**Arc welding robot with torch and wire feeder**

**Who needs it and why**
- Job shops and vehicle suppliers weld brackets, frames and tubes by hand, or with robots whose torch cable snags on the fixture.
- They need a six-axis arc welding robot with a hollow wrist, so that the cable runs inside the arm. It comes on its own pedestal, with wire feeder and torch.

**Market**
- 1,500 a year, middle price class.

**Performance**
- Payload 10 kg, its centre up to 100 mm ahead of the tool face and 80 mm off its axis
- Must survive a jolt of 300 N at the tool face
- Reach at least 1,250 mm, from the upright axis to the wrist centre
- At least 170°/s on the three main axes and 350°/s on the wrist axes
- Turns at least 150° each way on its base, and the torch 240° each way, to weld round a tube in one pass
- Repeatability ±0.1 mm
- Welds at 300 A, 60% duty, with 1.2 mm wire

**Size and mass**
- Wrist at most 190 mm wide, torch cable not counted
- At most 260 kg complete, on a floor area of at most 520 x 520 mm

**Must fit**
- Floor anchors: four M20 on a 390 mm square
- Arm's foot: 750 mm above the floor, four M16 on a 250 mm square
- Tool face: 50 mm bore, eight M4 and a 4 mm dowel on a 60 mm circle
- Existing controller (three-phase 200 V, size 16 B connector) and welding source (50-70 plug)

**Environment and safety**
- Spatter, fume and grinding dust: body IP54, wrist IP67
- The arm must not drop when power fails
- A knocked torch must stop the robot
- The torch neck is changed by hand, without re-teaching

## Design

### What the arm has to hold

The payload's centre lies up to √(200² + 80²) = 215 mm from the wrist centre, if the tool face stands 100 mm ahead of it. That is 98 N x 0.215 m = 21 N m on J4 and J5, and 98 x 0.08 = 8 N m on J6.

The shoulder carries the arm too. I allow 15 kg for the upper arm, 22 for the elbow, 13 for forearm and wrist, and 7 for the feeder. Stretched out level, these and the payload give about 510 N m on J2 and 165 N m on J3. Weight puts no torque on J1; there only inertia counts.

### Links and reach

J2 stands 150 mm out from J1. The upper arm is 600 mm long, the forearm axis lies 200 mm above the elbow, and the wrist centre is 640 mm along it. Reach is 150 + 600 + √(200² + 640²) = 1,420 mm.

A spring or gas balancer at the shoulder would allow a smaller motor. But the J2 drive gives 575 N m continuously against those 510, so the balancer would only add mass and service.

### A wrist on one side of the cable

A fork that holds the wrist from both sides is stiffer. One side with its gears, bearing and cover takes 115 mm from the centre line. A second arm with just such a bearing would end 72 mm out on the other side. That makes 187 mm before it has an outer wall, and the limit is 190; it would also stand in the torch cable's way. I therefore hold the wrist on one side only; it measures about 166 mm over its cover screws. The torch cable runs along the free side and through a 50 mm bore.

The J5 and J6 motors could sit at the wrist. The J6 motor alone is 120 mm long, so both go inside the forearm and drive hypoid gears beside the cable. The price is coupling: swinging J5 also turns J6, and the controller must correct for it.

### A free bore through J1

A motor on the J1 axis would be simplest, but it would block the cables. The motor stands beside the axis and drives an 85-tooth centre gear from a 25-tooth pinion. The gear turns a hollow cycloidal reducer. A steel tube with an acetal liner leaves 48 mm for two bundles of 22 and 18 mm. Between their clamps in the base and on the turret, 950 and 780 mm of them lie free in a loose turn, which spreads the twist.

### Torque, axis by axis

Continuous torque is motor torque x ratio x efficiency.

- J1: 5.7 x 110.5 x 0.77 = 485 N m. Stretched out, the arm has roughly 70 kg m² without the motor's rotor, so it reaches 210°/s in a little over half a second.
- J2: 5.7 x 126 x 0.8 = 575 N m, against 510. The reducer is rated 600.
- J3: 2.4 x 126 x 0.8 = 242 N m, against 165. The reducer is rated 245.
- J4: 1.27 x 72 x 0.7 = 64 N m, against 21 and the lopsided wrist.
- J5: 0.75 x 70.6 x 0.68 = 36 N m, against about 30: tool, wrist weight and the reaction of J6.
- J6: 0.48 x 39.9 x 0.68 = 13 N m, against 8.

I keep every motor at or below 4,800 rpm; J4 needs all of that for its 400°/s. The J6 motor must also make up for the swing of J5, so its hypoid pair is cut 20:1: at 350 + 350 = 700°/s the motor turns at 700 x 39.9 / 6 = 4,650 rpm. A 23:1 pair would leave J6 only about 280°/s while J5 swings at 350. Each motor has a spring-applied brake and an absolute encoder.

A hypoid pinion pushes along its axis like a worm. On J4 the peak is at most 3.8 x 72 / 0.0475 m = 5.8 kN, so that pinion runs in two taper roller bearings. The wrist pinions have matched angular contact pairs, with a needle bearing behind the head.

### Joints that must not slip

Twelve M10 screws on a 90 mm circle hold the upper arm to the J2 reducer. At 38 kN each and a friction of 0.15 they carry 12 x 38,000 x 0.15 x 0.045 = 3,080 N m, my allowance for an emergency stop. A bare screw head would press the aluminium with 38,000 / 106 mm² = 358 MPa and sink in. A 20 mm washer brings that down to 173 MPa. The dowel beside the spigot sits in a radial slot, because a round hole would fight the spigot.

The wrist housing meets the forearm on one side only, with four M5. At 300 N on the tool face the joint sees 300 x 0.26 = 78 N m. If the jolt acts at the payload's centre, it sees 300 x 0.37 = 111 N m, about 1.4 kN on each outer screw against some 6 kN of preload. The screws stand on the inner half of the face. I relieve the face by 0.2 mm under the outer pair, so that they press the outer edge shut. Sealant fills the relief.

### Castings, turned parts and sheet

The links are hollow and carry accurate seats, so they are castings with milled faces. At 1,500 a year, pressure dies cost too much and do not take the sand cores that these hollows need. Upper arm, forearm and wrist body are gravity die-cast in A356. Turret, elbow housing and wrist housing are sand-cast in A356, and the base in iron. This asks for 2° of draft and 3 mm of stock on milled faces.

The upper arm has 10 mm walls. At its slimmest it is about 113 x 60 mm, so 3,080 N m gives under 50 MPa.

The J5 hub, J4 spindle and tool flange are turned from C45, with hardened and ground tracks for the lip seals. Spur gears are hobbed from 16MnCr5. Covers and brackets are laser-cut sheet.

The pedestal is a welded 260 mm square tube with a 6 mm wall. Strength is no issue, as even 3,080 N m gives only 6 MPa in a steel that yields at 235; stiffness is. A 500 N m change tilts it by 500,000 x 705 / (210,000 x 6.56 x 10⁷) = 0.026 mrad, or 0.04 mm at the tool face with the arm stretched out. A 160 mm tube of the same wall would give 0.17 mm.

### Welding current and torch

300 A at 60% duty heats like 232 A. Seven 10 mm² ropes carry it at 3.3 A/mm², round a hose for gas and wire. A brass pin ends the cable at feeder and torch.

The neck sits in a 1:10 taper and is clocked by a pin. A hand nut clamps it, and draws it out again when undone. A bought collision sensor opens the stop circuit.

### Assembly and service

Pedestal, base with turret, upper arm and elbow go together in that order. Then come the J4 spindle and forearm. The wrist is built on a bench and slides in with its motors. Feeder, harness, covers, connector panel and torch follow. Motors, reducers, bearings, feeder, sensor and connectors are bought. The hypoid and bevel pairs are cut and lapped to drawing.

### Check against the brief

- **Payload:** met for holding it with the arm stretched out, on estimated masses. J2 has the least margin, 575 against about 510 N m, then J5 with 36 against 30. How warm these motors get in a fast cycle is to be tested.
- **300 N jolt:** to be tested on the whole wrist; the forearm joint holds it by the sum above.
- **Reach:** met, 1,420 mm against 1,250.
- **Speed:** met, 190°/s at the slowest main axis (170 asked) and 400°/s at the wrist (350 asked) for each axis alone. J5 and J6 also reach 350°/s together, with the J6 motor at 4,650 rpm.
- **Turning:** met, ±170° on the base (150 asked) and ±270° at the torch (240 asked). The J1 stop pins meet at about 171°.
- **Repeatability, IP54 and IP67:** to be tested. As drawn, the base misses IP54: the cable tube is open at the top, round the bundles. It needs a soft boot there that follows their twist.
- **Wrist width:** met, about 166 mm against 190.
- **Mass:** met on estimate, 230 kg against 260: 130 for the arm, 91 for the pedestal and 9 for the welding gear. The first robot is to be weighed.
- **Floor area:** met, 460 mm square against 520.
- **Interfaces:** met in size: M20 anchors on 390 mm; foot at 750 mm, M16 on 250 mm; tool face with 50 mm bore, eight M4 and a 4 mm dowel on 60 mm; 16 B and 50-70 sockets. The controller's pin layout and encoder signals are still to be asked of the buyer.
- **300 A:** to be tested. The cable is sized for it, but the torch's narrow brass parts may run hot; if so, they must be thicker or of copper.
- **Power failure:** to be tested. Every motor has a spring brake; the one at J2 must hold 510 / 126 = 4 N m.
- **Knocked torch:** to be tested. The sensor's contact is led back through the feeder's socket for the stop circuit.
- **Neck change without re-teaching:** to be tested.
- **Cost:** not costed.

Weak spots that stay open: the torch cable can be twisted by 190 + 270 = 460° in some 0.8 m, so it is a wear part. A twist test must show its life; if that is short, the controller must limit J4 and J6 together. The two 74 x 82 mm wrist seals are moulded to size. The stop pins bend in a runaway and are then changed; that they stop the arm at full speed, stretched out with its payload, is to be worked out from the energy they can take up, and then tested.

design.py (build123d, millimetres) builds the pieces and their assembly, and ends with product, the parts list, where each made piece names the folder of its shop programs. Its other words: bodies: what moves as one, the first standing still; joins: how the copies of a body hold; joints: a tree, each at 0 in the pose drawn; couples: gears, screws, belts and cables; cables: drawn only; order: each copy with the way it comes from, and how far; show: about six seconds of the product at work; stands: false if it is held, hung or bolted down; mounted: what a wall, door or bench holds; yearly: how many are made in a year; spec: the ratings, loads, sizes and flows of such a product; drives: what moves each axis; tools: tool points with their payload; harnesses: wires and cables with their ends, holds and runs, cut to length. Part 1 of 5:

FILE: design.py
"""Six-axis hollow-wrist arc welding robot on its pedestal, with wire feeder and torch.

Each link has its own frame: X forward, Y to the robot's left, Z up, the origin on the axis that turns it.
"""
import math
from collections import namedtuple
from functools import cache

from build123d import *


# ---- Axes
J2_OUT, J2_UP, ARM_L, J4_UP, FOREARM_L, FLANGE_L = 150, 450, 600, 200, 640, 100
POSE = {"J1": -1, "J2": -20, "J3": 7, "J4": 0, "J5": -82, "J6": 0}  # from the controller's zero
LIMITS = {"J1": (-170, 170), "J2": (-90, 160), "J3": (-82, 215), "J4": (-190, 190), "J5": (-140, 140), "J6": (-270, 270)}
SPEEDS = {"J1": 210, "J2": 190, "J3": 210, "J4": 400, "J5": 400, "J6": 700}  # J6 shares its speed with J5

# ---- Shop sizes
STOCK, DRAFT, LEAD_IN, PLAY, NIP = 3, 2, 0.5, 0.04, 0.2  # PLAY comes off a spigot; a bearing stands NIP proud, so that its clamp bears on it
MILLED_PLAY = 0.08  # more for the largest seats, which are circled with an end mill
PITCH = {3: 0.5, 4: 0.7, 5: 0.8, 6: 1, 8: 1.25, 10: 1.5, 12: 1.75, 16: 2}
CLEAR = {3: 3.4, 4: 4.5, 5: 5.5, 6: 6.6, 8: 9, 10: 11, 12: 13.5, 16: 18}
HEAD = {3: 5.5, 4: 7, 5: 8.5, 6: 10, 8: 13, 10: 16, 12: 18, 16: 24}  # ISO 4762; also across the flats of ISO 4017 from M10
HEX_KEY = {3: 2.5, 4: 3, 5: 4, 6: 5, 8: 6, 10: 8, 12: 10}
SINK = 2.24  # ISO 10642 head, in diameters
Key = namedtuple("Key", "w sunk length screw washer")
KEYS = {8: Key(2, 1.2, 10, 3, 11), 10: Key(3, 1.8, 14, 4, 14), 14: Key(5, 3, 20, 5, 20), 19: Key(6, 3.5, 28, 6, 26)}  # DIN 6885 keys and end screws, by shaft
Bearing = namedtuple("Bearing", "bore od w")
B6800, B7200, B30202, HK1612 = Bearing(10, 19, 5), Bearing(10, 30, 9), Bearing(15, 35, 11.75), Bearing(16, 22, 12)  # ball, angular contact, taper roller, needle
CUP_W, CONE_W, CONE_SHOULDER, SHIM_T, SHIM_BORES, LOCKNUT = 10, 11, 19, 1, {B7200: 22, B30202: 25}, Bearing(10, 18, 4)  # DIN 988 shims, DIN 981 nut KM0
CENTRE_BEARING, J4_BEARING, WRIST_BEARING = Bearing(100, 125, 13), Bearing(80, 120, 16), Bearing(70, 86, 8)
TUBE_SEAL, J4_SEAL, WRIST_SEAL, J6_SEAL = Bearing(60, 80, 8), Bearing(90, 110, 8), Bearing(74, 82, 3), Bearing(55, 63, 5)
CORD, GROOVE_W, GROOVE_DEEP = 2, 2.7, 1.55  # O-rings in face grooves
GASKET_T, GASKET_SET, FOAM_T, FOAM_SET = 1, 0.8, 1.5, 1  # rubber and foam, each free and squeezed
WASHERS = {8: (8.4, 16, 1.6), 10: (10.5, 20, 2), 16: (17, 30, 3)}  # ISO 7089
DOWEL_D, DOWEL_L = 4, 10  # ISO 2338; they fix the centres of the spur gears
SLOT_SLACK = 2  # along the slot for a dowel that stands beside another dowel or a spigot
GAUGE_D, TICK_W, TICK_DEEP = 6, 2, 0.5  # zeros: a gauge pin sets J1 and J3, a pair of ticks each other axis

# ---- Motors and reducers
Motor = namedtuple("Motor", "square plate pilot pilot_l pcd screw shaft shoulder gear_l stator brake encoder cap")
LARGE = Motor(130, 14, 110, 5, 145, 8, 19, 15, 41, 130, 42, 38, 100)  # J1, J2
MEDIUM = Motor(90, 10, 80, 5, 100, 6, 14, 12, 32, 92, 36, 32, 84)  # J3
SMALL = Motor(60, 7, 50, 3, 70, 4, 10, 8, 17, 58, 27, 20, 54)  # J4
SLIM = Motor(40, 5, 30, 2.5, 46, 3, 8, 8, 17, 60, 36, 24, 37)  # J6
LONG_SLIM = SLIM._replace(stator=85)  # J5
WRIST_MOTORS = (SLIM, LONG_SLIM)
SOCKET_H, SLIM_SOCKET_H, SOCKET_SIDE, SOCKET_BACK = 10, 9, 7, 26  # the motors' sockets: heights; on the wrist motors half their spacing, and how far behind the flange
SMALL_SOCKET_H = 5  # the J4 motor's angled plugs stay behind the elbow cover
Reducer = namedtuple("Reducer", "od flange pcd screw screws body spigot spigot_l out length out_pcd out_screw out_screws pinion dowel dowel_r", defaults=(0, 0))
J1_RV = Reducer(230, 43, 212, 8, 16, 230, 190, 10, 150, 51, 124, 10, 8, 90)
J2_RV = Reducer(180, 18, 163, 8, 12, 146, 140, 8, 120, 48, 90, 10, 12, 34, 10, 26)
J3_RV = Reducer(134, 14, 122, 5, 16, 110, 104, 6, 90, 46, 66, 8, 12, 26, 8, 18)
HUB_DOWEL_L = 20
RECESS, PILOT = 4, 2  # depth of the pilots: at the reducers' outputs, and elsewhere

# ---- Gears
Gear = namedtuple("Gear", "module teeth width hub bore length")
J1_PINION, CENTRE_GEAR = Gear(2, 25, 16, 34, 19, 41), Gear(2, 85, 16, 100, 64, 31)
J4_PINION, J4_WHEEL = Gear(1, 30, 8, 18, 10, 17), Gear(1, 72, 8, 16, 10, 17)
WRIST_PINION, WRIST_WHEEL = Gear(1, 17, 8, 13, 8, 17), Gear(1, 24, 8, 13, 8, 17)
BACKLASH = 0.06  # in modules
CYCLOID = {"J1": 32.5, "J2": 126, "J3": 126}
HYPOID = {"J4": 30, "J5": 50, "J6": 20}
J1_CENTRES, J4_CENTRES, WRIST_CENTRES = (a.module * (a.teeth + b.teeth) / 2 for a, b in ((J1_PINION, CENTRE_GEAR), (J4_PINION, J4_WHEEL), (WRIST_PINION, WRIST_WHEEL)))

# ---- Pedestal
PEDESTAL_H, PLATE_T, TOP_T, COLUMN, COLUMN_WALL, COLUMN_R = 750, 20, 25, 260, 6, 12
TOP_PLATE, TOP_CORNER = 380, 25
FLOOR_PLATE, ANCHORS, ANCHOR_D = 460, 390, 22
LOCATOR = (44, 30, 20)

# ---- Base
FOOT, FOOT_T, FOOT_R, FOOT_BOLTS = 283, 13, 16, 250
LOCATORS = [Rot(0, 0, side) * Pos(along, (FOOT + LOCATOR[1]) / 2) for side, along in ((0, 112), (180, 112), (90, -128))]  # the third, behind the foot
BASE_H, DRUM_LOW, DRUM_TOP, DRUM_FLAT, BASE_WALL, DECK = 215, 139, 117, 126, 10, 189
BOX_BACK, BOX_W, BOX_H, WINDOW_W, WINDOW_H, WINDOW_Z = -182, 200, 170, 160, 122, 85
PANEL_W, PANEL_H, PANEL_T = 190, 154, 4
PANEL_SCREWS = [(y, z) for y in (-88, 88) for z in (-68, 0, 68)]
POWER_AT, SIGNAL_AT, WELD_AT, FEED_AT, GAS_AT, BATTERY_AT, BOARD_AT = (26, -36), (42, 4), (-55, -36), (-52, 4), (10, 4), (-31, 42), (38, 39)  # on the panel
EARTH_AT, PEDESTAL_EARTH, LOCK_WASHER_T = (68, 6), (-166, 124), 0.6
POWER_CUT, POWER_FLANGE, POWER_SCREWS = (82, 35), (113, 43), (103, 32)  # bulkhead housing size 16 B
ROUND_CUT, UNION_CUT, WELD_CUT, WELD_KEY, WELD_DEEP = 20, 12, 30, (4, 2), 26  # the last three: a 50-70 welding socket with its key
BATTERY_BOX, BATTERY_SCREWS = (56, 38, 70), 66
BOARD, BOARD_HOLES, STANDOFF_L = (56, 34, 1.6), [(-23, -12), (23, -12), (-23, 12), (23, 12)], 10
TUBE_BORE, LINER_BORE, TUBE_FLANGE, TUBE_FLANGE_T, TUBE_PCD, TUBE_TOP = 52, 48, 88, 5, 75, 331
STOP_D, STOP_L, J1_STOP_L, STOP_BOSS, J1_STOP_R, J1_GAUGE_R = 20, 60, 70, 40, 134, 152  # stop pins sit half their length deep
STOP_LIPS, STOP_GROOVE = 20.25, 1.3  # ISO 8741: diameter over the lips of the grooves, and their depth

# ---- Turret
CARRIER_Z = BASE_H - RECESS
TUBE_FLANGE_Z, CARRIER_RINGS = CARRIER_Z - TUBE_FLANGE_T - 1, (102, 142)  # O-rings inside and outside the screws
TURRET_Z = CARRIER_Z + J1_RV.length
TURRET_R, TURRET_FLANGE, DOME_R, DOME_TOP = 119, 292, 98, 336
J1_MOTOR_ANGLE, J1_MOTOR_Z, PAD, PINION_FLOOR = 105, 345, 142, 278
J1_MOTOR_X, J1_MOTOR_Y = (J1_CENTRES * f(math.radians(J1_MOTOR_ANGLE)) for f in (math.cos, math.sin))
CENTRE_GEAR_Z = J1_MOTOR_Z - LARGE.shoulder - LARGE.gear_l
CENTRE_PILOT, CENTRE_WEB, CENTRE_PCD, GEAR_ROOM = 3, 7, 77, 180
CENTRE_SEAT_Z = CENTRE_GEAR_Z + CENTRE_GEAR.length - CENTRE_BEARING.w
J1_SEAL_Z = CENTRE_SEAT_Z + CENTRE_BEARING.w + 2
J2_CASE_Y, J2_MOTOR_Y, CHEEK_R = -56, -20, 100
CHEEK = [(J2_OUT, J2_UP, CHEEK_R), (32, 425, 24), (-70, 296, 16), (-70, 286, 16), (90, 286, 16), (176, 338, 24)]  # circles that its outline wraps
J2_STOP_R, J2_STOP_ANGLES = 116, (-105, 175)
OUTRIGGER, CABLE_WELL, RISER_X, RISER_Y = (-14, 92, -166, -50), 70, (-73, -60), 23
GUSSET = [(285, 52, 78, 50), (470, 60, 73, -12)]  # z, back, front, y of its edge
EYE_Z = J2_UP + CHEEK_R - 2

# ---- Upper arm
ARM_FACE, ARM_PARTING, ARM_WALL, ARM_BEVEL = -100, -134, 10, 9
ARM_ROWS = [(0, -80, 80, -188, -103), (95, -83, 58, -188, -105), (190, -95, 24, -188, -118), (300, -102, 12, -182, -121),
            (410, -96, 17, -178, -118), (490, -85, 32, -180, -109), (550, -73, 53, -182, -103), (600, -62, 62, -182, -103)]  # z, back, front, outer, inner
ARM_ROOM = (44, 566)
ARM_HUBS = [(0, 85, 116, -122), (ARM_L, 66, 88, -118)]  # z, radius, the screws' pocket and its floor
ARM_SLOPES = [((190, -187), (-85, -140)), ((548, -181), (666, -138))]  # z, y: the outer face falls toward each end
ARM_LUGS = [(0, J2_STOP_R, 36, 34, -72), (-52, 512, 34, 44, -76)]  # x, z, width, height, y of the tip
CORE_HOLES, CORE_HOLE_D = [(-41, 235), (-41, 395)], 32
MARK_X, MARK_Z = 56, 82
GUIDE_Y, GUIDE_T, GUIDE_SCREWS = -190, 4, [(-42, 262), (-32, 460)]
GUIDE_TOP, GUIDE_TAB, GUIDE_TAB_L, GUIDE_FOLD = 532, (-30, 24), 28, 55
GUIDE = [(-76, 165, 10), (34, 165, 10), (22, 300, 200), (GUIDE_TAB[1], GUIDE_TOP), (-86, GUIDE_TOP, 10), (-104, 400, 200), (-104, 250, 60)]

# ---- Elbow
J3_CASE_Y, J3_MOTOR_Y, ELBOW_PARTING = -58, -22, -32
WEB_Y = (-52, -26)
WEB = [(0, 0, 75), (98, 8, 12), (98, 116, 12), (-8, 116, 12)]  # circles that its outline wraps
J3_STOP_R, J3_STOP_ANGLES, J3_STOP_Y, J3_GAUGE_AT = 100, (-20, 3), -70, (-47, -78)
CASE_X, CASE_Y, CASE_Z, CASE_TOP = (34, 175), 68, 62, 99
DRUM_X, DRUM_AF, DRUM_BEVEL = (100, 166), 164, 46
DUCT_Y, DUCT_Z, DUCT_COVER, DUCT_SCREWS = 103, (118, 240), (46, 104), [(x, z) for x in (-16, 16) for z in (-44, 44)]
DUCT_T, DUCT_PORT, DUCT_RING = 3, 24, 27  # the side cover's thickness, the port to the J4 gears under it, and its O-ring
SHELF_X, SHELF_Y, SHELF_Z, SHELF_T = -14, 62, 135, 16
SHELF_SCREWS = [(x, y) for x in (-2, 48) for y in (-20, 44)]
J4_PINION_X, J4_OFFSET, J4_PLATE_T = 128, 22, 6
J4_MOTOR_Y = 32
J4_MOTOR_X = J4_PINION_X - math.sqrt(J4_CENTRES ** 2 - (J4_MOTOR_Y - J4_OFFSET) ** 2)
J4_PLATE = [(36, 0, 6), (76, 0, 10), (94, -20.5, 14), (175, -20.5, 6), (175, 66, 6), (36, 66, 6)]
J4_PLATE_LAND = [(20, -2, 10), (74, -2, 10), (92, -21.5, 10), (186, -21.5, 10), (186, 78, 10), (20, 78, 10)]
J4_PLATE_SCREWS = [(166, -14), (166, 58), (42.5, 14), (42.5, 56)]
J4_PLATE_DOWELS, J4_DRAIN = [(44, 35), (156, 59)], (120, -5)
J4_CASE_DEEP, J4_SEAT_DEEP, J4_HEAD = 28, 51, (14.8, 12.5, 150, 166)  # pinion: its bearings' seat; its head's diameters and ends
J4_RETAINER_D, J4_RETAINER_PCD = 62, 47
J4_RING, J4_TEETH_IN, J4_RING_X, J4_RING_WEB, J4_RING_PCD = 108, 82, 136, 7, 71
J4_CLAMP_D, J4_CLAMP_T, J4_CLAMP_PCD, J4_BORE, J4_NOSE = 149, 12, 134, 52, 85
J4_BACK_BORE, J4_CAP_D, J4_CAP_T, J4_CAP_PCD = 88, 112, 6, 101
COVER_T, COVER_X, COVER_LEAN, COVER_Y = 2, 153, 28, (-72, -22, 103)
COVER_FACES, COVER_FOLDS, COVER_TAB = (74, 66, 68), (-18, 84), 19
TOOL_SOCKET_AT, UNION_AT = (34, 24), (4, 22)  # on the cover's side
COVER_EAR = (-82, -16)

# ---- Forearm
ROOT_X, ROOT_WALL, MOUTH_X, JOINT_X, BEAM_Y, FOREARM_WALL = 180, 18, 394, 480, -17, 6
FOREARM_ROWS = [(ROOT_X - STOCK, -61, 61, 56, 26, 28), (300, -101, 52, 55, 12, 21), (JOINT_X + STOCK, -110, 44, 55, 11, 16)]  # x, right, left, half height, bevels
MOTOR_ROOM, PARTITION_Y, CROSS_WALL = (-99, -25, 44), -14, (244, 252)  # the last two shut the motors off from the cable tunnel
TUNNEL_X, TUNNEL_T, TUNNEL_Y, TUNNEL_BEVEL, TUNNEL_FOLD = 333, 3, (-26, 50), 29, 38  # the cast tunnel ends, and a bent cover goes on to the mouth
TUNNEL_SCREWS, TUNNEL_EDGE = (10, 50), 5.5  # along the cover, and from the edge of its leg
HATCH_X, HATCH_Y, HATCH, HATCH_OPENING, HATCH_T = 390, -106, (152, 80), (124, 56), 2
HATCH_SCREWS = [(x, z) for x in (-68, 0, 68) for z in (-34, 34)]
ACCESSORY_HOLES = [(x, y) for x in (225, 295) for y in (-46, -8)]
JOINT_SCREWS, JOINT_FLANGE = [(y, z) for y in (-54, -28) for z in (-49.5, 49.5)], 14
JOINT_RELIEF = (-95, -40)  # the joint face lies NIP low between these, so that the screws on the inner side press the outer edge shut; sealant fills it
GROMMET_AT, GROMMET_D = (-42, 22), 20

# ---- Wrist
WRIST_R, WRIST_OUT, WRIST_IN, LID_T, LID_PCD, LID_TAIL = 51, -106, -64, 4, 92, (572, 26)
PINION_Y, J5_OFFSET, J6_OFFSET, SHAFT_Z = -88, 22, -14, -22
SHAFT_Y = PINION_Y + math.sqrt(WRIST_CENTRES ** 2 - (SHAFT_Z - J6_OFFSET) ** 2)
GEAR_CASE, GEAR_CASE_DEEP, WHEEL_X, NEEDLE_X = [(-104, -36, 9), (-55, -36, 9), (-55, 42, 24), (-104, 42, 14)], 31, 506, 587
RETAINER_T, RETAINER_SCREWS, CROSS_SHOULDER, J5_PILOT = 5, [(-98, 4), (-76, 4), (-72, 35), (-72, -28)], 4, (41, 3.5)
J5_HEAD, J6_HEAD, PINION_NECK = (12, 10, 605, 618), (12, 10, 614, 626), 11
PINION_SEAT_DEEP = 2 * (B7200.w + SHIM_T)  # a pair of bearings between two shims
CARRIER, CARRIER_T, CARRIER_BACK, ADAPTER_T = (-106, -23, 44.5, 14), 8, 387, 4
CARRIER_COLUMN, CARRIER_SCREWS = (-94, -27, -42.5, -1), [(-40, 36), (-30, 22), (-40, 7)]
CARRIER_FRONT_SCREW, CARRIER_DOWELS = (-34, -26), [(-42, -36), (-30, 35)]
WRIST_RING_PCD, WRIST_SHOULDER, J5_CLAMP_T = 93, 81, 4.5
HUB_FACE, HUB_FLANGE, HUB_PCD, HUB_SCREWS = -53, 6, 89, range(75, 286, 35)
HEEL_SCREWS = (-25, 25)  # under the J6 ring no screw can go in from above: these come up through the hub's flange
J5_RING, J5_TEETH_IN, J5_RING_PCD, RING_FACE, J6_RING, J6_TEETH_IN = 80, 62, 52, -81.5, 58, 40
MITRE_IN, MITRE_OUT, MITRE_GAP, BEVEL_ROOM = 34.5, 39.5, 0.4, 80
BODY_R, BODY_BACK, BODY_SHOULDER, BODY_FACE, BODY_AF, CROWN_R = 49, 26, 43, 72, 101, 37
J6_CLAMP = (99, 6, 86, 10)  # diameter and height of its two steps
TOOL_BORE, TOOL_PCD, J5_TICK, J6_TICK = 50, 60, 270, 135  # the last two: angles of the zero ticks

# ---- Torch, from the tool face; diameters and lengths
ADAPTER = [(TOOL_BORE - PLAY, 4), (76, 70), (96, 8)]
ADAPTER_FLOOR, ADAPTER_BORE, SENSOR_PCD = 8, 68, 87
SENSOR = [(ADAPTER_BORE - PLAY, 3), (98, 7), (92, 35), (82, 8), (85, 14)]
BOOT = [(78, 20), (78, 52, 14), (46, 4), (50, 4), (44, 4)]
SENSOR_X, BOOT_X, TORCH_X, SEAT_X, NECK_X, NUT_END = 78, 142, 188, 214, 216, 226
SENSOR_NOSE, SENSOR_HOLES, SENSOR_HOLE_ANGLE = [(40, TORCH_X - BOOT_X), (38, 8), (33, 2), (36, 14)], (104, 110), 150  # M36 x 1.5 for the neck nut
SLEEVE_PLAY = 0.3  # of the neck's insulation in its jacket
TORCH_D, TORCH_FIT, SEAT_D, SEAT_BACK, KEY_PIN, KEY_PIN_X = 26, 0.02, 31, 120, (3, 8), 211.5  # the live body lies in the sensor's insulating seat
PIN_D, PIN_NOSE, PIN_L, PIN_FLAT, PIN_SCREW_Z, PIN_RING, TORCH_KEY_Z, TORCH_HOSE = 15, 13, 24, 1, 7, 9.5, 13, 7  # the torch cable's power pin; the O-ring on its thinner nose clears the screw hole
NECK_D, NECK_CORNER, NECK_BEND, NECK_R, NECK_END = 20, 300, 45, 80, 66
SLEEVE_D, CORE_D, CORE_BORE, CREEPAGE = 18, 16, 10, 3  # insulation and conductor inside the neck's dead jacket
INSULATOR_L, NOZZLE_L, HOLDER_L, LINER = 50, 44, 72, (3.5, 1.6)

# ---- Feeder, on the elbow
SHELF_PLATE = [(70, -34, 6), (70, 149, 6), (-312, 149, 6), (-312, 66, 6), (-256, 66, 6), (-256, 10, 6), (-150, 10, 6), (-125, -34, 6)]
SHELF_PLATE_T, FEEDER_X, FEEDER_Y, FEEDER_TOP, FEEDER_HEAD = 6, (-345, -40), (12, 116), 275, (-125, -32)
FEEDER_SCREWS = [(x, y) for x in (-230, -70) for y in (28, 96)]
FEEDER_INLET, FEEDER_GAS, FEEDER_POWER, FEEDER_MOTOR, FEEDER_CONTROL = (-322, 44, 114), (-52, 186, 172), (-330, 102, 150), (-330, 76, 150), (-215, FEEDER_Y[0], 180)

# ---- Cable clips
CLIP_W, CLIP_BAND, CLIP_LEG, CLIP_REACH = 15, 2.5, 2, 9
BRACKET_T, CLIP_SCREW = 4, 4
CLIPS = {"Trunk clip": 22, "Harness clip": 18, "Wrist lead clip": 10}  # bundle diameters
HARNESS_CLIPS, SUPPLY_CLIPS = [(2, 190), (-4, 370)], [(-46, 190), (-72, 350), (-52, 520)]  # their screws on the guide plate


# ======== Frames and outlines
WAYS = {"+X": ((1, 0, 0), (0, 1, 0)), "-X": ((-1, 0, 0), (0, 1, 0)), "+Y": ((0, 1, 0), (1, 0, 0)),
        "-Y": ((0, -1, 0), (1, 0, 0)), "+Z": ((0, 0, 1), (1, 0, 0)), "-Z": ((0, 0, -1), (1, 0, 0))}
FLIP = Rot(180, 0, 0)
ON, UNDER = (Align.CENTER, Align.CENTER, Align.MIN), (Align.CENTER, Align.CENTER, Align.MAX)
SLOPE = math.tan(math.radians(DRAFT))


def at(way, x=0, y=0, z=0):
    """A frame whose z looks that way."""
    return Plane((x, y, z), WAYS[way][1], WAYS[way][0]).location


def up(height):
    return Pos(0, 0, height)


def polar(face, pcd, angles):
    return [face * Rot(0, 0, a) * Pos(pcd / 2, 0) for a in angles]


def ring(face, pcd, count, start=0):
    return polar(face, pcd, [start + 360 * k / count for k in range(count)])


def spots(face, points):
    return [face * Pos(*p) for p in points]


def corners(x0, x1, y0, y1, r=0):
    return [(x0, y0, r), (x1, y0, r), (x1, y1, r), (x0, y1, r)]


def oblong(w, h, r=0, x=0, y=0):
    return corners(x - w / 2, x + w / 2, y - h / 2, y + h / 2, r)


def octagon(across, cut, r=0):
    a, b = across / 2, across / 2 - cut
    return [(x, y, r) for x, y in ((a, -b), (a, b), (b, a), (-b, a), (-a, b), (-a, -b), (-b, -a), (b, -a))]


def closed(bends):
    """A face from corners, each a point or the three points of an arc, joined by lines."""
    edges = []
    for here, following in zip(bends, bends[1:] + bends[:1]):
        if len(here) == 3:
            edges.append(Edge.make_three_point_arc(*here))
        if (following[0] - here[-1]).length > 1e-6:
            edges.append(Edge.make_line(here[-1], following[0]))
    face = Face(Wire(edges))
    return face if face.normal_at().Z > 0 else closed([b[::-1] for b in bends[::-1]])


def outline(points):
    """A polygon of (x, y) or (x, y, corner radius)."""
    tips, bends = [Vector(*p[:2]) for p in points], []
    for k, (tip, point) in enumerate(zip(tips, points)):
        r = point[2] if len(point) > 2 else 0
        a, b = (tips[k - 1] - tip).normalized(), (tips[(k + 1) % len(tips)] - tip).normalized()
        half = math.radians(a.get_angle(b)) / 2
        bends.append([tip + a * (r / math.tan(half)), tip + (a + b).normalized() * (r / math.sin(half) - r), tip + b * (r / math.tan(half))] if r else [tip])
    return closed(bends)


def wrap(circles):
    """The outline that a string takes round circles (x, y, r), anticlockwise."""
    leave = [math.atan2(b[1] - a[1], b[0] - a[0]) - math.acos((a[2] - b[2]) / math.dist(a[:2], b[:2])) for a, b in zip(circles, circles[1:] + circles[:1])]
    turns = [(leave[k - 1], (leave[k] - leave[k - 1]) % math.tau) for k in range(len(circles))]
    return closed([[Vector(x + r * math.cos(a + s * t), y + r * math.sin(a + s * t)) for s in (0, 0.5, 1)] for (x, y, r), (a, t) in zip(circles, turns)])


def disc(d, x=0, y=0):
    return Face(Wire.make_circle(d / 2, Plane((x, y, 0))))


def rod(place, d, length, taper=0):
    """A cylinder from that frame along its z, or a cone that narrows by the draft."""
    return Solid.make_cone(d / 2, d / 2 - taper * SLOPE * length, length, Plane(place)) if taper else Solid.make_cylinder(d / 2, length, Plane(place))


def lump(face, parting, above, below=0, edge=0):
    """Cast metal on both sides of the parting, with draft and a rounded edge."""
    with BuildPart() as part:
        for reach, side in ((above, 1), (below, -1)):
            if reach:
                extrude(face if side > 0 else -face, reach, taper=DRAFT)
                if edge:
                    fillet(part.faces().sort_by(Axis.Z)[-(side > 0)].edges(), edge)
    return parting * part.part.solid()


def steps_outline(steps, inside=False, edge=LEAD_IN):
    """(r, z) along turned steps, each (d, length) or a cone (d, d, length), with the outer corners chamfered."""
    points, z = [], 0
    for k, step in enumerate(steps):
        r0, r1, length = step[0] / 2, step[-2] / 2, step[-1]
        for r, here, way, other in ((r0, z, 1, steps[k - 1][-2] if k else None), (r1, z + length, -1, steps[k + 1][0] if k + 1 < len(steps) else None)):
            side = 1 if inside else -1
            proud = r0 == r1 and r > 0 and edge and (other is None or (other / 2 - r) * side > edge + 0.2)
            points += [(r + side * edge, here), (r, here + way * edge)][::way] if proud else [(r, here)]
        z += length
    return [p for k, p in enumerate(points) if not k or math.dist(p, points[k - 1]) > 1e-6]


Round = namedtuple("Round", "outer inner edge", defaults=(None, LEAD_IN))


def length_of(shape):
    return sum(step[-1] for step in shape.outer)


def half_section(shape):
    """The face that is revolved about z to give a turned piece."""
    inner = steps_outline(shape.inner or [(0, length_of(shape))], True, shape.edge)
    return Plane.XZ * outline(steps_outline(shape.outer, False, shape.edge) + inner[::-1])


# ======== Machined features; each frame lies in the mouth and looks out of the metal
Cut = namedtuple("Cut", "kind place d depth more", defaults=(None,))
POINT = math.tan(math.radians(20)) / 2  # a 140 degree drill point, in diameters


def drilled(places, d, depth):
    return [Cut("drill", p, d, depth) for p in places]


def tapped(places, size, depth, drill_depth=0):
    return drilled(places, size - PITCH[size], drill_depth or depth + 3 * PITCH[size]) + [Cut("tap", p, size, depth) for p in places]


def reamed(places, d, depth):
    return drilled(places, d - 0.2, depth + 1) + [Cut("ream", p, d, depth) for p in places]


def spotfaced(places, d, height):
    """Here the frame lies on the floor, where the screw's head bears."""
    return [Cut("spotface", p * up(height), d, height) for p in places]


def countersunk(places, size, depth):
    return drilled(places, CLEAR[size], depth + 1) + [Cut("sink", p, SINK * size, SINK * size / 2) for p in places]


def bored(place, d, depth, cored=0):
    return [Cut("bore", place, d, depth, cored)]


def seat(place, d, depth, cored=0):
    """A bore to H7 with its lead-in."""
    return [Cut("seat", place, d, depth, cored)]


def faced(place, w, h, stock=STOCK + 3):
    return [Cut("face", place * up(stock), 0, stock, (w, h))]


def pocket(place, face, depth, cutter):
    return [Cut("pocket", place, cutter, depth, face)]


def removed(cut):
    r, floor = cut.d / 2, -cut.depth
    if cut.kind in ("face", "pocket"):
        return cut.place * Solid.extrude(outline(oblong(*cut.more)) if cut.kind == "face" else cut.more, (0, 0, floor))
    section = {"drill": [(0, floor - POINT * cut.d), (r, floor), (r, 0)], "sink": [(0, floor), (r, 0)],
               "seat": [(0, floor), (r, floor), (r, -LEAD_IN), (r + LEAD_IN, 0)]}.get(cut.kind, [(0, floor), (r, floor), (r, 0)])
    return cut.place * Solid.revolve(Plane.XZ * outline(section + [(0, 0)]), 360, Axis.Z)


def machine(cuts):
    """Takes the features off the part that is being built."""
    milled = [[cut] for cut in cuts if cut.more is not None]
    patterns = [[cut for cut in cuts if cut.kind in kinds] for kinds in (("spotface", "sink"), ("tap", "ream"), ("drill",))]
    for batch in filter(None, milled + patterns):
        add([removed(cut) for cut in batch], mode=Mode.SUBTRACT, clean=False)


def keyseat(shaft, z):
    key = KEYS[shaft]
    return pocket(at("+X", shaft / 2, 0, z), outline(oblong(key.w, key.length, key.w / 2)), key.sunk, key.w)


def tick(place, length, depth=TICK_DEEP):
    """A zero mark along the frame's x."""
    return pocket(place, outline(oblong(length, TICK_W, TICK_W / 2)), depth, TICK_W)


def keyway_top(shaft):
    return shaft / 2 - KEYS[shaft].sunk + KEYS[shaft].w + 0.2


def motor_seat(face, motor, depth, thread, cored=0):
    return seat(face, motor.pilot, depth, cored) + tapped(ring(face, motor.pcd, 4, 45), motor.screw, thread)


def case_holes(face, rv):
    return ring(face, rv.pcd, rv.screws, 180 / rv.screws)


def output_holes(face, rv):
    return ring(face, rv.out_pcd, rv.out_screws, 180 / rv.out_screws)


def dowel_holes(face, points):
    return reamed(spots(face, points), DOWEL_D, DOWEL_L / 2 + 1)


def dowel_slot(place, d, depth):
    """It fits the dowel across, and leaves it free along the frame's x."""
    return pocket(place, outline(oblong(d + SLOT_SLACK, d + PLAY, (d + PLAY) / 2)), depth, round(0.75 * d))


def hole_and_slot(places, depth):
    """For a piece that goes over two dowels: the hole places it, and the slot, which points at the hole, keeps it from turning."""
    hole, far = places
    slot = Plane(far.position, far.position - hole.position, Plane(far).z_dir).location
    return reamed([hole], DOWEL_D, depth) + dowel_slot(slot, DOWEL_D, depth)


# ======== Sheet metal; the inside radius of each bend is one thickness
Panel = namedtuple("Panel", "face holes flanges", defaults=((), ()))
Flange = namedtuple("Flange", "a b angle panel")  # on the edge a to b; its x runs from b to a, its y away from the bend


def hinge_of(flange):
    (ax, ay), (bx, by) = flange.a, flange.b
    return Pos(bx, by) * Rot(0, 0, math.degrees(math.atan2(ay - by, ax - bx)))


def flange_frame(flange, t):
    centre = 2 * t if flange.angle > 0 else -t
    return hinge_of(flange) * up(centre) * Rot(flange.angle, 0, 0) * up(-centre)


def pierced(panel):
    return panel.face.cut(*panel.holes).face() if panel.holes else panel.face


def fold(panel, t, place=Location()):
    """Adds a panel, its bends and its flanges to the part that is being built."""
    extrude(place * pierced(panel), t, dir=Plane(place).z_dir)
    for flange in panel.flanges:
        edge = place * hinge_of(flange)
        axis = Axis((0, 0, 2 * t), (1, 0, 0)) if flange.angle > 0 else Axis((0, 0, -t), (-1, 0, 0))
        add(Solid.revolve(edge * (Plane.XZ * outline(corners(0, math.dist(flange.a, flange.b), 0, t))), abs(flange.angle), axis.located(edge)))
        fold(flange.panel, t, place * flange_frame(flange, t))


def holes(points, d):
    return [disc(d, *p) for p in points]


def flat_points(places):
    return [(p.position.X, p.position.Y) for p in places]


def sheet_piece(panel, t, cuts=()):
    with BuildPart() as part:
        fold(panel, t)
        machine(cuts)
    return part.part


def turned_piece(shape, cuts=(), start=0):
    with BuildPart() as part:
        revolve(up(start) * half_section(shape), Axis.Z)
        machine(cuts)
    return part.part


# ======== Base
PANEL_FACE = at("+X", BOX_BACK, 0, WINDOW_Z)  # looks into the base
FOOT_HOLES = [(x * FOOT_BOLTS / 2, y * FOOT_BOLTS / 2) for x in (-1, 1) for y in (-1, 1)]
BASE_STOP, DECK_SCREWS = at("+Z", -J1_STOP_R, 0, BASE_H), output_holes(at("-Z", z=DECK + 2), J1_RV)
J1_DRAIN_R, BASE_PLUG = 46, at("+X", DRUM_TOP - 1, 0, DECK + 11)  # grease outlet of J1


def drum(inset, z0, z1):
    """The tapered drum with its flat front."""
    radius = lambda z: DRUM_LOW + (DRUM_TOP - DRUM_LOW) * z / BASE_H - inset
    with BuildPart() as part:
        revolve(Plane.XZ * outline([(0, z0), (radius(z0), z0), (radius(z1), z1, 5), (0, z1)]), Axis.Z)
        split(bisect_by=Plane((DRUM_FLAT - inset, 0, 0), z_dir=(1, 0, 0.75 * SLOPE)), keep=Keep.BOTTOM)
    return part.part


@cache
def base_body():
    parting = up(-STOCK)
    with BuildPart() as part:
        add(drum(0, -STOCK, BASE_H + STOCK))
        add(lump(outline(oblong(FOOT, FOOT, FOOT_R)), parting, FOOT_T + 2 + STOCK, edge=3))
        add(lump(outline(corners(BOX_BACK - 8, -60, -BOX_W / 2 - 3, BOX_W / 2 + 3, 12)), parting, BOX_H + STOCK, edge=5))  # connector box
        split(bisect_by=Plane.YZ.offset(BOX_BACK - STOCK))
        add(lump(outline(corners(-J1_STOP_R - 36, -95, -31, 31, 22)), parting, BASE_H + STOCK + 2, edge=3))  # post of the J1 stop
    return part.part


@cache
def base_room():
    with BuildPart() as part:
        add(drum(BASE_WALL, -STOCK, DECK))
        extrude(PANEL_FACE * up(-12) * outline(oblong(WINDOW_W, WINDOW_H, 10)), 130)
    return part.part


BASE_CUTS = (faced(at("+Z", -24, 0, BASE_H), 292, 240) + seat(up(BASE_H), J1_RV.out, RECESS)
             + bored(up(CARRIER_Z), TUBE_FLANGE + 1, TUBE_FLANGE_T + 1) + bored(up(TUBE_FLANGE_Z), TUBE_SEAL.bore + 2 * GROOVE_W, GROOVE_DEEP) + seat(up(TUBE_FLANGE_Z - GROOVE_DEEP), TUBE_SEAL.bore, 17)
             + drilled(output_holes(up(CARRIER_Z), J1_RV), CLEAR[J1_RV.out_screw], 24) + tapped(ring(up(TUBE_FLANGE_Z), TUBE_PCD, 4, 45), 4, 9)
             + reamed([BASE_STOP], STOP_D, J1_STOP_L / 2) + reamed([at("+Z", -J1_GAUGE_R, 0, BASE_H)], GAUGE_D, 12) + spotfaced(spots(up(FOOT_T), FOOT_HOLES), 32, 3)
             + faced(at("-Z", -22), FOOT + 60, FOOT + 16) + drilled(spots(at("-Z"), FOOT_HOLES), CLEAR[16], FOOT_T + 3) + spotfaced(DECK_SCREWS, 20, 4)
             + faced(PANEL_FACE * FLIP, BOX_W + 10, BOX_H + 20, STOCK + 1) + tapped(spots(PANEL_FACE * FLIP, PANEL_SCREWS), 5, 11)
             + drilled([at("+Z", J1_DRAIN_R, 0, CARRIER_Z)], 5, 12) + spotfaced([BASE_PLUG], 14, 4) + tapped([BASE_PLUG], 8, 11, DRUM_TOP - J1_DRAIN_R))


@cache
def make_base():
    with BuildPart() as part:
        add(base_body())
        add(base_room(), mode=Mode.SUBTRACT)
        machine(BASE_CUTS)
    return part.part


# ======== Turret
J1_MOTOR_FACE = at("+Z", J1_MOTOR_X, J1_MOTOR_Y, J1_MOTOR_Z)
J2_CASE_FACE, J2_MOTOR_FACE = at("-Y", J2_OUT, J2_CASE_Y, J2_UP), at("+Y", J2_OUT, J2_MOTOR_Y, J2_UP)
CHEEK_Y = (J2_CASE_Y + J2_MOTOR_Y) / 2
J2_STOPS = polar(J2_CASE_FACE, 2 * J2_STOP_R, [90 - a for a in J2_STOP_ANGLES])
TURRET_STOP, EYE_SEAT = at("-Z", J1_STOP_R, 0, TURRET_Z), at("+Z", J2_OUT, CHEEK_Y, EYE_Z)
OUTRIGGER_SCREWS = spots(up(TURRET_FLANGE - 2), [(78, -152), (22, -152)])
RISER_SCREWS = spots(up(DOME_TOP - 2), [(x, RISER_Y) for x in RISER_X])
TURRET_PLUGS = [at("+Z", -28, -76, DOME_TOP - 1), at("+X", J2_OUT + CHEEK_R - 1, CHEEK_Y, J2_UP)]  # grease ports


@cache
def turret_body():
    parting, low = up(TURRET_Z - STOCK), TURRET_Z - STOCK
    top, half = J2_UP + CHEEK_R, (J2_MOTOR_Y - J2_CASE_Y) / 2 + 1
    with BuildPart() as cheek:
        extrude(at("-Y", y=CHEEK_Y) * wrap(CHEEK), 40, both=True)
        foot = half + (top - low) * SLOPE / 1.5
        extrude(Plane.YZ * outline([(CHEEK_Y - foot, low), (CHEEK_Y + foot, low), (CHEEK_Y + half, top + 1), (CHEEK_Y - half, top + 1)]), 300, both=True, mode=Mode.INTERSECT)
        fillet([e for f in cheek.faces().sort_by(SortBy.AREA)[-2:] for e in f.edges()], 7)
    with BuildPart() as part:
        add(lump(wrap([(0, 0, TURRET_R), (J1_STOP_R, 0, 16)]), parting, TURRET_FLANGE - low, edge=4))
        add(lump(disc(STOP_BOSS + 4, J1_STOP_R), parting, J1_STOP_L / 2 + 12, edge=4))  # socket of the J1 stop
        add(lump(outline(corners(-J1_GAUGE_R - 10, 24 - TURRET_R, -11, 11, 9)), parting, 20, edge=3))  # ear for the gauge pin
        add(lump(disc(2 * DOME_R + 2), parting, DOME_TOP - low, edge=10))
        add(lump(outline(oblong(PAD, PAD, 18, J1_MOTOR_X, J1_MOTOR_Y)), parting, J1_MOTOR_Z + STOCK - low, edge=4))
        add(cheek.part)
        add(lump(outline(corners(*OUTRIGGER, 14)), parting, TURRET_FLANGE + 1 - low, edge=4))
        loft([up(z) * outline(corners(x0, x1, CHEEK_Y, y, 6)) for z, x0, x1, y in GUSSET], ruled=True)
        add(rod(up(DOME_TOP - 1), CABLE_WELL, 200, -1), mode=Mode.SUBTRACT)
        add(rod(J1_MOTOR_FACE * up(STOCK) * FLIP, LARGE.pilot - 2 * STOCK, 30, 1), mode=Mode.SUBTRACT)
    return part.part


def turret_room():
    with BuildPart() as part:
        add(rod(J2_MOTOR_FACE * up(20) * FLIP, LARGE.pilot - 2 * STOCK, 76))
        for d, top in ((GEAR_ROOM, CENTRE_SEAT_Z), (CENTRE_BEARING.od, CENTRE_SEAT_Z + CENTRE_BEARING.w)):
            add(rod(up(TURRET_Z - STOCK), d - 2 * STOCK, top - TURRET_Z, 1))
    return part.part


def turret_cuts():
    under = lambda z: at("-Z", z=z)
    return (faced(at("-Z", 0, 5, TURRET_Z), 324, 360) + seat(under(TURRET_Z), J1_RV.spigot + MILLED_PLAY, J1_RV.spigot_l + 1, 168)
            + bored(under(TURRET_Z), GEAR_ROOM, CENTRE_SEAT_Z - TURRET_Z - 4, 168) + bored(under(CENTRE_SEAT_Z - 4), GEAR_ROOM, 4)
            + seat(under(CENTRE_SEAT_Z), CENTRE_BEARING.od, CENTRE_BEARING.w) + bored(under(J1_SEAL_Z - 2), CENTRE_BEARING.od - 7, 2)
            + seat(under(J1_SEAL_Z), TUBE_SEAL.od, TUBE_SEAL.w) + bored(under(J1_SEAL_Z + TUBE_SEAL.w), TUBE_SEAL.bore + 3, 7)
            + tapped(case_holes(under(TURRET_Z), J1_RV), J1_RV.screw, 19) + reamed([TURRET_STOP], STOP_D, J1_STOP_L / 2) + reamed([at("-Z", -J1_GAUGE_R, 0, TURRET_Z)], GAUGE_D, 18)
            + pocket(J1_MOTOR_FACE * up(4), outline(oblong(PAD, PAD, 12)), 4, 20) + motor_seat(J1_MOTOR_FACE, LARGE, 8, 20, 100)
            + bored(J1_MOTOR_FACE * up(-26), 58, J1_MOTOR_Z - PINION_FLOOR - 26) + tick(at("+Z", J2_OUT, J2_CASE_Y + 1, EYE_Z + 2) * Rot(0, 0, 90), 8, 4)
            + pocket(up(TURRET_FLANGE + 2), outline(corners(OUTRIGGER[0] - 4, OUTRIGGER[1] + 4, OUTRIGGER[2] - 4, -136, 10)), 4, 16)
            + pocket(up(DOME_TOP + 1), outline(corners(-86, 8, RISER_Y - 11, RISER_Y + 11, 6)), 3, 12) + tapped(OUTRIGGER_SCREWS, CLIP_SCREW, 10) + tapped(RISER_SCREWS, 5, 8.5, 10)
            + spotfaced([EYE_SEAT], 27, 3) + tapped([EYE_SEAT], 10, 20) + spotfaced(TURRET_PLUGS, 14, 2) + tapped(TURRET_PLUGS[:1], 8, 11, 32) + tapped(TURRET_PLUGS[1:], 8, 11, 48)
            + pocket(J2_CASE_FACE * up(8), disc(J2_RV.od + 8), 8, 20) + seat(J2_CASE_FACE, J2_RV.spigot, J2_RV.spigot_l + 1, 100)
            + tapped(case_holes(J2_CASE_FACE, J2_RV), J2_RV.screw, 19.5) + spotfaced(J2_STOPS, 24, 9) + reamed(J2_STOPS, STOP_D, STOP_L / 2)
            + pocket(J2_MOTOR_FACE * up(8), outline(oblong(LARGE.square + 8, LARGE.square + 8, 12)), 8, 20) + motor_seat(J2_MOTOR_FACE, LARGE, 28, 14, 100))


@cache
def make_turret():
    with BuildPart() as part:
        add(turret_body())
        add(turret_room(), mode=Mode.SUBTRACT)
        machine(turret_cuts())
    return part.part


# ======== Upper arm
def arm_section(z, back, front, outer, inner, wall=0):
    """Flat faces with bevelled edges; both halves lean in from the parting."""
    back, front, outer, inner, bevel = back + wall, front - wall, outer + wall, inner - wall, ARM_BEVEL - wall / 2
    a, b = (inner - ARM_PARTING) * SLOPE, (ARM_PARTING - outer) * SLOPE
    side = lambda x, s: [(x - s * (b + bevel), outer, 5), (x - s * b, outer + bevel, 5), *([] if wall else [(x, ARM_PARTING)]), (x - s * a, inner - bevel, 5), (x - s * (a + bevel), inner, 5)]
    return up(z) * outline(side(front, 1) + side(back, -1)[::-1])


def arm_beam(wall=0):
    """Straight from each hub to a crease, and bowed between the creases."""
    for rows, straight in ((ARM_ROWS[:3], True), (ARM_ROWS[2:6], False), (ARM_ROWS[5:], True)):
        loft([arm_section(*row, wall) for row in rows], ruled=straight, clean=False)


def arm_slopes(wall=0):
    for (z0, y0), (z1, y1) in ARM_SLOPES:
        start = (2 * y0 - y1, 2 * z0 - z1)
        extrude(Pos(0, wall) * (Plane.YZ * outline([start, (2 * y1 - y0, 2 * z1 - z0), (start[0], 2 * z1 - z0)])), 150, both=True, mode=Mode.SUBTRACT)

@cache
def upper_arm_body():
    parting, outermost = at("-Y", y=ARM_PARTING), min(row[3] for row in ARM_ROWS)
    with BuildPart() as part:
        arm_beam()
        for z, radius, _, _ in ARM_HUBS:
            add(lump(disc(2 * radius, 0, z), parting, ARM_PARTING - outermost + 10, ARM_FACE + STOCK - ARM_PARTING, 4))
        arm_slopes()
        for x, z, w, h, tip in ARM_LUGS:
            add(lump(outline(oblong(w, h, 7, x, z)), parting, 0, tip - ARM_PARTING, 3))
        for x, z in GUIDE_SCREWS:
            add(lump(disc(28, x, z), parting, ARM_PARTING - GUIDE_Y + 1.5))
        for z, _, d, floor in ARM_HUBS:
            add(rod(at("-Y", 0, floor - STOCK, z), d, 80, -1), mode=Mode.SUBTRACT)
    return part.part


@cache
def upper_arm_room():
    with BuildPart() as part:
        arm_beam(ARM_WALL)
        extrude(up(ARM_ROOM[0]) * outline(oblong(500, 500)), ARM_ROOM[1] - ARM_ROOM[0], mode=Mode.INTERSECT)
        arm_slopes(ARM_WALL)
        for z, _, d, _ in ARM_HUBS:
            add(rod(at("-Y", 0, ARM_FACE + 10, z), d + 2 * ARM_WALL + 4, 120), mode=Mode.SUBTRACT)
        for x, z in CORE_HOLES:
            add(rod(at("+Y", x, ARM_PARTING - 5, z), CORE_HOLE_D + 2, 60, 1))
    return part.part


def upper_arm_cuts():
    cuts = []
    for (z, radius, d, floor), rv in zip(ARM_HUBS, (J2_RV, J3_RV)):
        face = at("+Y", 0, ARM_FACE, z)
        cuts += bored(face * up(4), 2 * radius + 2, 4) + seat(face, rv.out, RECESS) + drilled(output_holes(face * up(-RECESS), rv), CLEAR[rv.out_screw], 24)
        cuts += dowel_slot(face * Pos(rv.dowel_r, 0, -RECESS), rv.dowel, HUB_DOWEL_L / 2 + 1)  # the spigot centres the hub, and the dowel only clocks it
        cuts += pocket(face * up(-RECESS), disc(14), 23, 10)  # way to the grease outlet
        cuts += bored(at("-Y", 0, floor - 4, z), d - 2, 4)
    (_, z, _, high, tip), elbow_lug = ARM_LUGS
    cuts += tick(at("+Y", 0, tip + 1, z) * Rot(0, 0, 90), high, 2) + reamed([at("+Y", J3_GAUGE_AT[0], elbow_lug[-1], ARM_L + J3_GAUGE_AT[1])], GAUGE_D, 12)
    bosses = spots(at("-Y", y=GUIDE_Y), GUIDE_SCREWS)
    return (cuts + spotfaced(bosses, 30, 3) + tapped(bosses, 6, 26)
            + pocket(at("+X", MARK_X + 20, ARM_PARTING, MARK_Z), outline(oblong(130, 30, 10)), 20, 16)  # milled pad
            + faced(at("-X", ARM_ROWS[3][1] + 1, ARM_PARTING, ARM_ROWS[3][0]) * Rot(0, 0, 90), 130, 60))  # the gate is milled off


@cache
def make_upper_arm():
    with BuildPart() as part:
        add(upper_arm_body())
        add(upper_arm_room(), mode=Mode.SUBTRACT)
        machine(upper_arm_cuts())
    return part.part


# ======== Elbow housing
J3_CASE_FACE, J3_MOTOR_FACE = at("-Y", y=J3_CASE_Y), at("+Y", y=J3_MOTOR_Y)
DRUM_FRONT, DRUM_BACK = at("+X", DRUM_X[1], 0, J4_UP), at("-X", DRUM_X[0], 0, J4_UP)
DUCT_FACE = at("+Y", sum(DRUM_X) / 2, DUCT_Y, sum(DUCT_Z) / 2)
J4_PINION_SEAT = at("-Z", J4_PINION_X, J4_OFFSET, CASE_Z + J4_CASE_DEEP)
J3_STOP_FACE, J3_STOPS = at("-Y", y=J3_STOP_Y), flat_points(polar(Location(), 2 * J3_STOP_R, J3_STOP_ANGLES))
ELBOW_PLUGS = [at("+Z", J4_PINION_X, 0, J4_UP + DRUM_AF / 2 - 3), at("-Z", 0, (J3_CASE_Y + J3_MOTOR_Y) / 2, 2 - WEB[0][2])]  # grease ports


@cache
def elbow_housing_body():
    parting, half = at("-Y", y=ELBOW_PARTING), DRUM_AF / 2
    reach = lambda y: abs(y - ELBOW_PARTING)

    def drum_section(y, cut, nose):
        lean = reach(y) * SLOPE
        return at("-Y", y=y) * outline(corners(DRUM_X[0] - 5 + lean, DRUM_X[1] + 5 - lean - nose, J4_UP - half + lean + cut, J4_UP + half - lean - cut, 8))

    with BuildPart() as part:
        loft([drum_section(-half, DRUM_BEVEL, 3), drum_section(DRUM_BEVEL - half, 0, 0), drum_section(ELBOW_PARTING, 0, 0),
              drum_section(half - DRUM_BEVEL, 0, 0), drum_section(half, DRUM_BEVEL - 4, 0)], ruled=True)  # J4 gear case
        add(lump(wrap(WEB), parting, reach(WEB_Y[0]), reach(WEB_Y[1]), 3))
        add(lump(wrap([(30, -16, 36), (*J3_STOPS[0], 17)]), parting, reach(WEB_Y[0]) - 2, edge=2))  # rib and boss of the J3 stops
        add(lump(wrap([(*p, STOP_BOSS / 2) for p in J3_STOPS]), parting, reach(J3_STOP_Y) + 2, edge=2))
        add(lump(wrap([(-30, -50, 14), (*J3_GAUGE_AT, 9)]), parting, reach(WEB_Y[0]) - 4, 2.5, 2))  # ear for the gauge pin
        add(lump(disc(J3_RV.od + 6), parting, reach(J3_CASE_Y) + STOCK, reach(J3_MOTOR_Y) + STOCK, 2))
        add(lump(outline(corners(*CASE_X, CASE_Z - 4, CASE_TOP, 8)), parting, 4, reach(CASE_Y), 3))  # spur gear case
        add(lump(outline(corners(DRUM_X[0] + 2, CASE_X[1] - 6, CASE_TOP - 20, J4_UP - 40, 8)), parting, 2.5, reach(CASE_Y - 5), 2))  # pinion column
        add(lump(outline(corners(SHELF_X, DRUM_X[0] + 12, SHELF_Z - SHELF_T - 2, SHELF_Z + 4, 7)), parting, 10, reach(SHELF_Y), 2))
        add(lump(outline(corners(DRUM_X[0] + 1, DRUM_X[1] - 1, *DUCT_Z, 10)), at("-Y", y=20), 0, DUCT_Y + STOCK - 20, 3))  # side boss
    return part.part


def spur_case(less=0):
    return wrap([(J4_MOTOR_X, -J4_MOTOR_Y, 19 - less), (J4_PINION_X, -J4_OFFSET, 39 - less)])


@cache
def elbow_housing_room():
    with BuildPart() as part:
        extrude(at("-Z", z=CASE_Z + J4_CASE_DEEP - STOCK) * spur_case(STOCK), J4_CASE_DEEP + 10)
        extrude(at("+X", DRUM_X[0] + 15) * outline(corners(-24, -4, CASE_TOP + 7, J4_UP, 8)), 28)  # grease room beside the pinion
        add(rod(DRUM_FRONT * up(35) * FLIP, J4_RING - 4, DRUM_X[1] - DRUM_X[0] + 20))
        add(rod(DRUM_BACK * up(35) * FLIP, J4_BACK_BORE - 2 * STOCK, 60))
    return part.part


def elbow_housing_cuts():
    under, gear_room = at("-Z", z=CASE_Z), J4_BEARING.od - 8
    return (bored(J3_CASE_FACE * up(4), J3_RV.od + 10, 4) + seat(J3_CASE_FACE, J3_RV.spigot, J3_RV.spigot_l + 1) + tapped(case_holes(J3_CASE_FACE, J3_RV), J3_RV.screw, 14)
            + bored(J3_CASE_FACE * up(-J3_RV.spigot_l - 1), MEDIUM.pilot - 4, 34) + pocket(J3_STOP_FACE * up(3), wrap([(*p, STOP_BOSS / 2 + 1) for p in J3_STOPS]), 3, 20)
            + reamed(spots(J3_STOP_FACE, J3_STOPS), STOP_D, STOP_L / 2) + reamed([at("-Y", J3_GAUGE_AT[0], WEB_Y[0], J3_GAUGE_AT[1])], GAUGE_D, 24)
            + bored(J3_MOTOR_FACE * up(4), J3_RV.od + 6, 4, 70) + motor_seat(J3_MOTOR_FACE, MEDIUM, 7, 13, 70)
            + faced(DUCT_FACE, 70, 130) + bored(DUCT_FACE, DUCT_PORT, 62) + bored(DUCT_FACE, DUCT_RING + CORD, GROOVE_DEEP) + tapped(spots(DUCT_FACE, DUCT_SCREWS), 4, 9)
            + pocket(DRUM_FRONT * up(6), outline(oblong(DRUM_AF + 20, DRUM_AF + 4, 11)), 6 + NIP, 20) + seat(DRUM_FRONT, J4_BEARING.od, J4_BEARING.w + PILOT, 100)
            + bored(DRUM_FRONT * up(-J4_BEARING.w - PILOT), gear_room, 36, 78) + tapped(ring(DRUM_FRONT, J4_CLAMP_PCD, 8, 22.5), 5, 12)
            + bored(DRUM_BACK * up(6), J4_CAP_D + 2, 6, 78) + seat(DRUM_BACK, J4_BACK_BORE, 14, 78) + tapped(ring(DRUM_BACK, J4_CAP_PCD, 4, 45), 4, 9)
            + pocket(under * up(5), outline([(x, -y, r) for x, y, r in J4_PLATE_LAND]), 5, 20) + pocket(under, spur_case(), J4_CASE_DEEP, 20)
            + seat(J4_PINION_SEAT, B30202.od, J4_SEAT_DEEP) + drilled([J4_PINION_SEAT], SHIM_BORES[B30202], 70) + dowel_holes(under, [(x, -y) for x, y in J4_PLATE_DOWELS])
            + tapped(ring(J4_PINION_SEAT, J4_RETAINER_PCD, 4, 45), 5, 13) + tapped([at("-Z", x, y, CASE_Z) for x, y in J4_PLATE_SCREWS], 5, 13)
            + pocket(up(SHELF_Z + 5), outline(corners(SHELF_X - 6, 74, -60, SHELF_Y + 8, 10)), 5, 20) + tapped(spots(up(SHELF_Z), SHELF_SCREWS), 8, 22)
            + spotfaced(ELBOW_PLUGS[:1], 12, 4) + spotfaced(ELBOW_PLUGS[1:], 26, 14) + tapped(ELBOW_PLUGS, 8, 11, 38))


@cache
def make_elbow_housing():
    with BuildPart() as part:
        add(elbow_housing_body())
        add(elbow_housing_room(), mode=Mode.SUBTRACT)
        machine(elbow_housing_cuts())
    return part.part


# ======== Forearm
ROOT_FACE, JOINT_FACE, HATCH_FACE = at("-X", ROOT_X), at("+X", JOINT_X), at("-Y", HATCH_X, HATCH_Y)
LONG_SCREWS, SHORT_SCREWS = [a + s * 15 for a in (0, 90, 180, 270) for s in (-1, 1)], (45, 135, 225, 315)  # angles on the J4 spindle
GROMMET_SEAT, FOREARM_HIGH, TUNNEL_L = at("+X", CROSS_WALL[0], *GROMMET_AT), FOREARM_ROWS[-1][3], MOUTH_X - TUNNEL_X - 1


def forearm_section(x, right, left, high, right_bevel, left_bevel, wall=0):
    right, left, high = right + wall, left - wall, high - wall
    side = lambda y, s, bevel: [(y - s * bevel, -high, 6), (y - s * (high - 1.3 * bevel) * SLOPE, 1.3 * bevel - high, 8), (y, 0),
                                (y - s * (high - 1.3 * bevel) * SLOPE, high - 1.3 * bevel, 8), (y - s * bevel, high, 6)]
    return at("+X", x) * outline(side(left, 1, left_bevel - wall / 2) + side(right, -1, right_bevel - wall / 2)[::-1])


def carrier_outline(less=0):
    right, left, high, r = CARRIER
    return outline(corners(right + less, left - less, less - high, high - less, r - less))


@cache
def forearm_body():
    back, front = FOREARM_ROWS[0][0] + 0.2, FOREARM_ROWS[-1][0] - 0.2
    plan = [(back, -130), (front, -130), (front, BEAM_Y), (MOUTH_X, BEAM_Y), (MOUTH_X, PARTITION_Y - 0.5), (TUNNEL_X, PARTITION_Y - 0.5), (TUNNEL_X, 80), (back, 80)]
    with BuildPart() as part:
        loft([forearm_section(*row) for row in FOREARM_ROWS], ruled=True)
        add(lump(outline(plan), Location(), 60, 60), mode=Mode.INTERSECT)  # the tunnel ends, the gear beam goes on
        add(lump(outline(oblong(HATCH[0] + 10, 20, 5, HATCH_X, HATCH_Y + 7.5)), Location(), HATCH[1] / 2 + 2, HATCH[1] / 2 + 2, 2))
    return part.part


@cache
def forearm_room():
    (right, left, high), root = MOTOR_ROOM, ROOT_X + ROOT_WALL
    tunnel = [(root, -130), (CROSS_WALL[0], -130), (CROSS_WALL[0], PARTITION_Y, 12), (TUNNEL_X + 20, PARTITION_Y), (TUNNEL_X + 20, 80), (root, 80)]
    with BuildPart() as part:
        loft([forearm_section(*row, FOREARM_WALL) for row in FOREARM_ROWS], ruled=True)
        extrude([outline(tunnel), outline(corners(CROSS_WALL[1], MOUTH_X - 12, -130, left, 3))], 60, both=True, mode=Mode.INTERSECT)
        extrude(at("+X", MOUTH_X - 30) * outline(corners(right, left, -high, high, 5)), JOINT_X - MOUTH_X + 60)
        add(rod(ROOT_FACE * up(30) * FLIP, J4_BORE - 2 * STOCK, 60))
        add(rod(GROMMET_SEAT * up(-5), GROMMET_D, 20))
    return part.part


def tunnel_rebate(way, side):
    """The seat of one leg of the tunnel cover."""
    face, edge = at(way, TUNNEL_X + 1, 0, side * FOREARM_HIGH), TUNNEL_Y[0]
    return (pocket(face * up(1), outline(oblong(TUNNEL_L + 1, 21, 4, TUNNEL_L / 2, side * (edge + 10))), TUNNEL_T + 1, 6)
            + tapped([face * Pos(x, side * (edge + TUNNEL_EDGE), -TUNNEL_T) for x in TUNNEL_SCREWS], 3, 9))


def forearm_cuts():
    underside = at("-Z", z=-FOREARM_ROWS[0][3])
    return (faced(ROOT_FACE, 130, 120) + seat(ROOT_FACE, J4_NOSE, PILOT, 44) + bored(ROOT_FACE * up(-PILOT), J4_BORE, ROOT_WALL, 44)
            + tapped(polar(ROOT_FACE * up(-PILOT), J4_RING_PCD, LONG_SCREWS), 5, 19)
            + faced(JOINT_FACE * Pos(-62, 0), 100, 116) + pocket(JOINT_FACE, carrier_outline(), CARRIER_T + 0.2, 16) + tapped(spots(JOINT_FACE, JOINT_SCREWS), 5, 14)
            + pocket(JOINT_FACE, outline(corners(*JOINT_RELIEF, -FOREARM_HIGH - 11, FOREARM_HIGH + 11, 10)), NIP, 16)
            + pocket(HATCH_FACE * up(5), outline(oblong(HATCH[0] + 14, HATCH[1] + 30, 10, -6)), 5, 16)
            + pocket(HATCH_FACE, outline(oblong(*HATCH_OPENING, 10)), 14, 16) + tapped(spots(HATCH_FACE, HATCH_SCREWS), 4, 15)
            + tapped([underside * Pos(x, -y) for x, y in ACCESSORY_HOLES], 6, 14) + tick(underside * Pos(ROOT_X + 4, 0, 0.5), 12, 2)
            + tunnel_rebate("-Z", -1) + tunnel_rebate("+Z", 1))


@cache
def make_forearm():
    with BuildPart() as part:
        add(forearm_body())
        add(forearm_room(), mode=Mode.SUBTRACT)
        machine(forearm_cuts())
    return part.part


# ======== Wrist housing
LID_FACE, J5_FACE = at("-Y", FOREARM_L, WRIST_OUT), at("+Y", FOREARM_L, WRIST_IN)
LID_SCREWS = flat_points(polar(Location(), LID_PCD, range(-120, 121, 40))) + [(LID_TAIL[0] - FOREARM_L, s * (LID_TAIL[1] - 7)) for s in (-1, 1)]
PINION_SEATS = [at("-X", JOINT_X + GEAR_CASE_DEEP, PINION_Y, z) for z in (J5_OFFSET, J6_OFFSET)]
HOUSING_PLUG, FRONT_SCREW = at("+Y", JOINT_X + 25, -47, 4), JOINT_FACE * Pos(*CARRIER_FRONT_SCREW, JOINT_FLANGE)
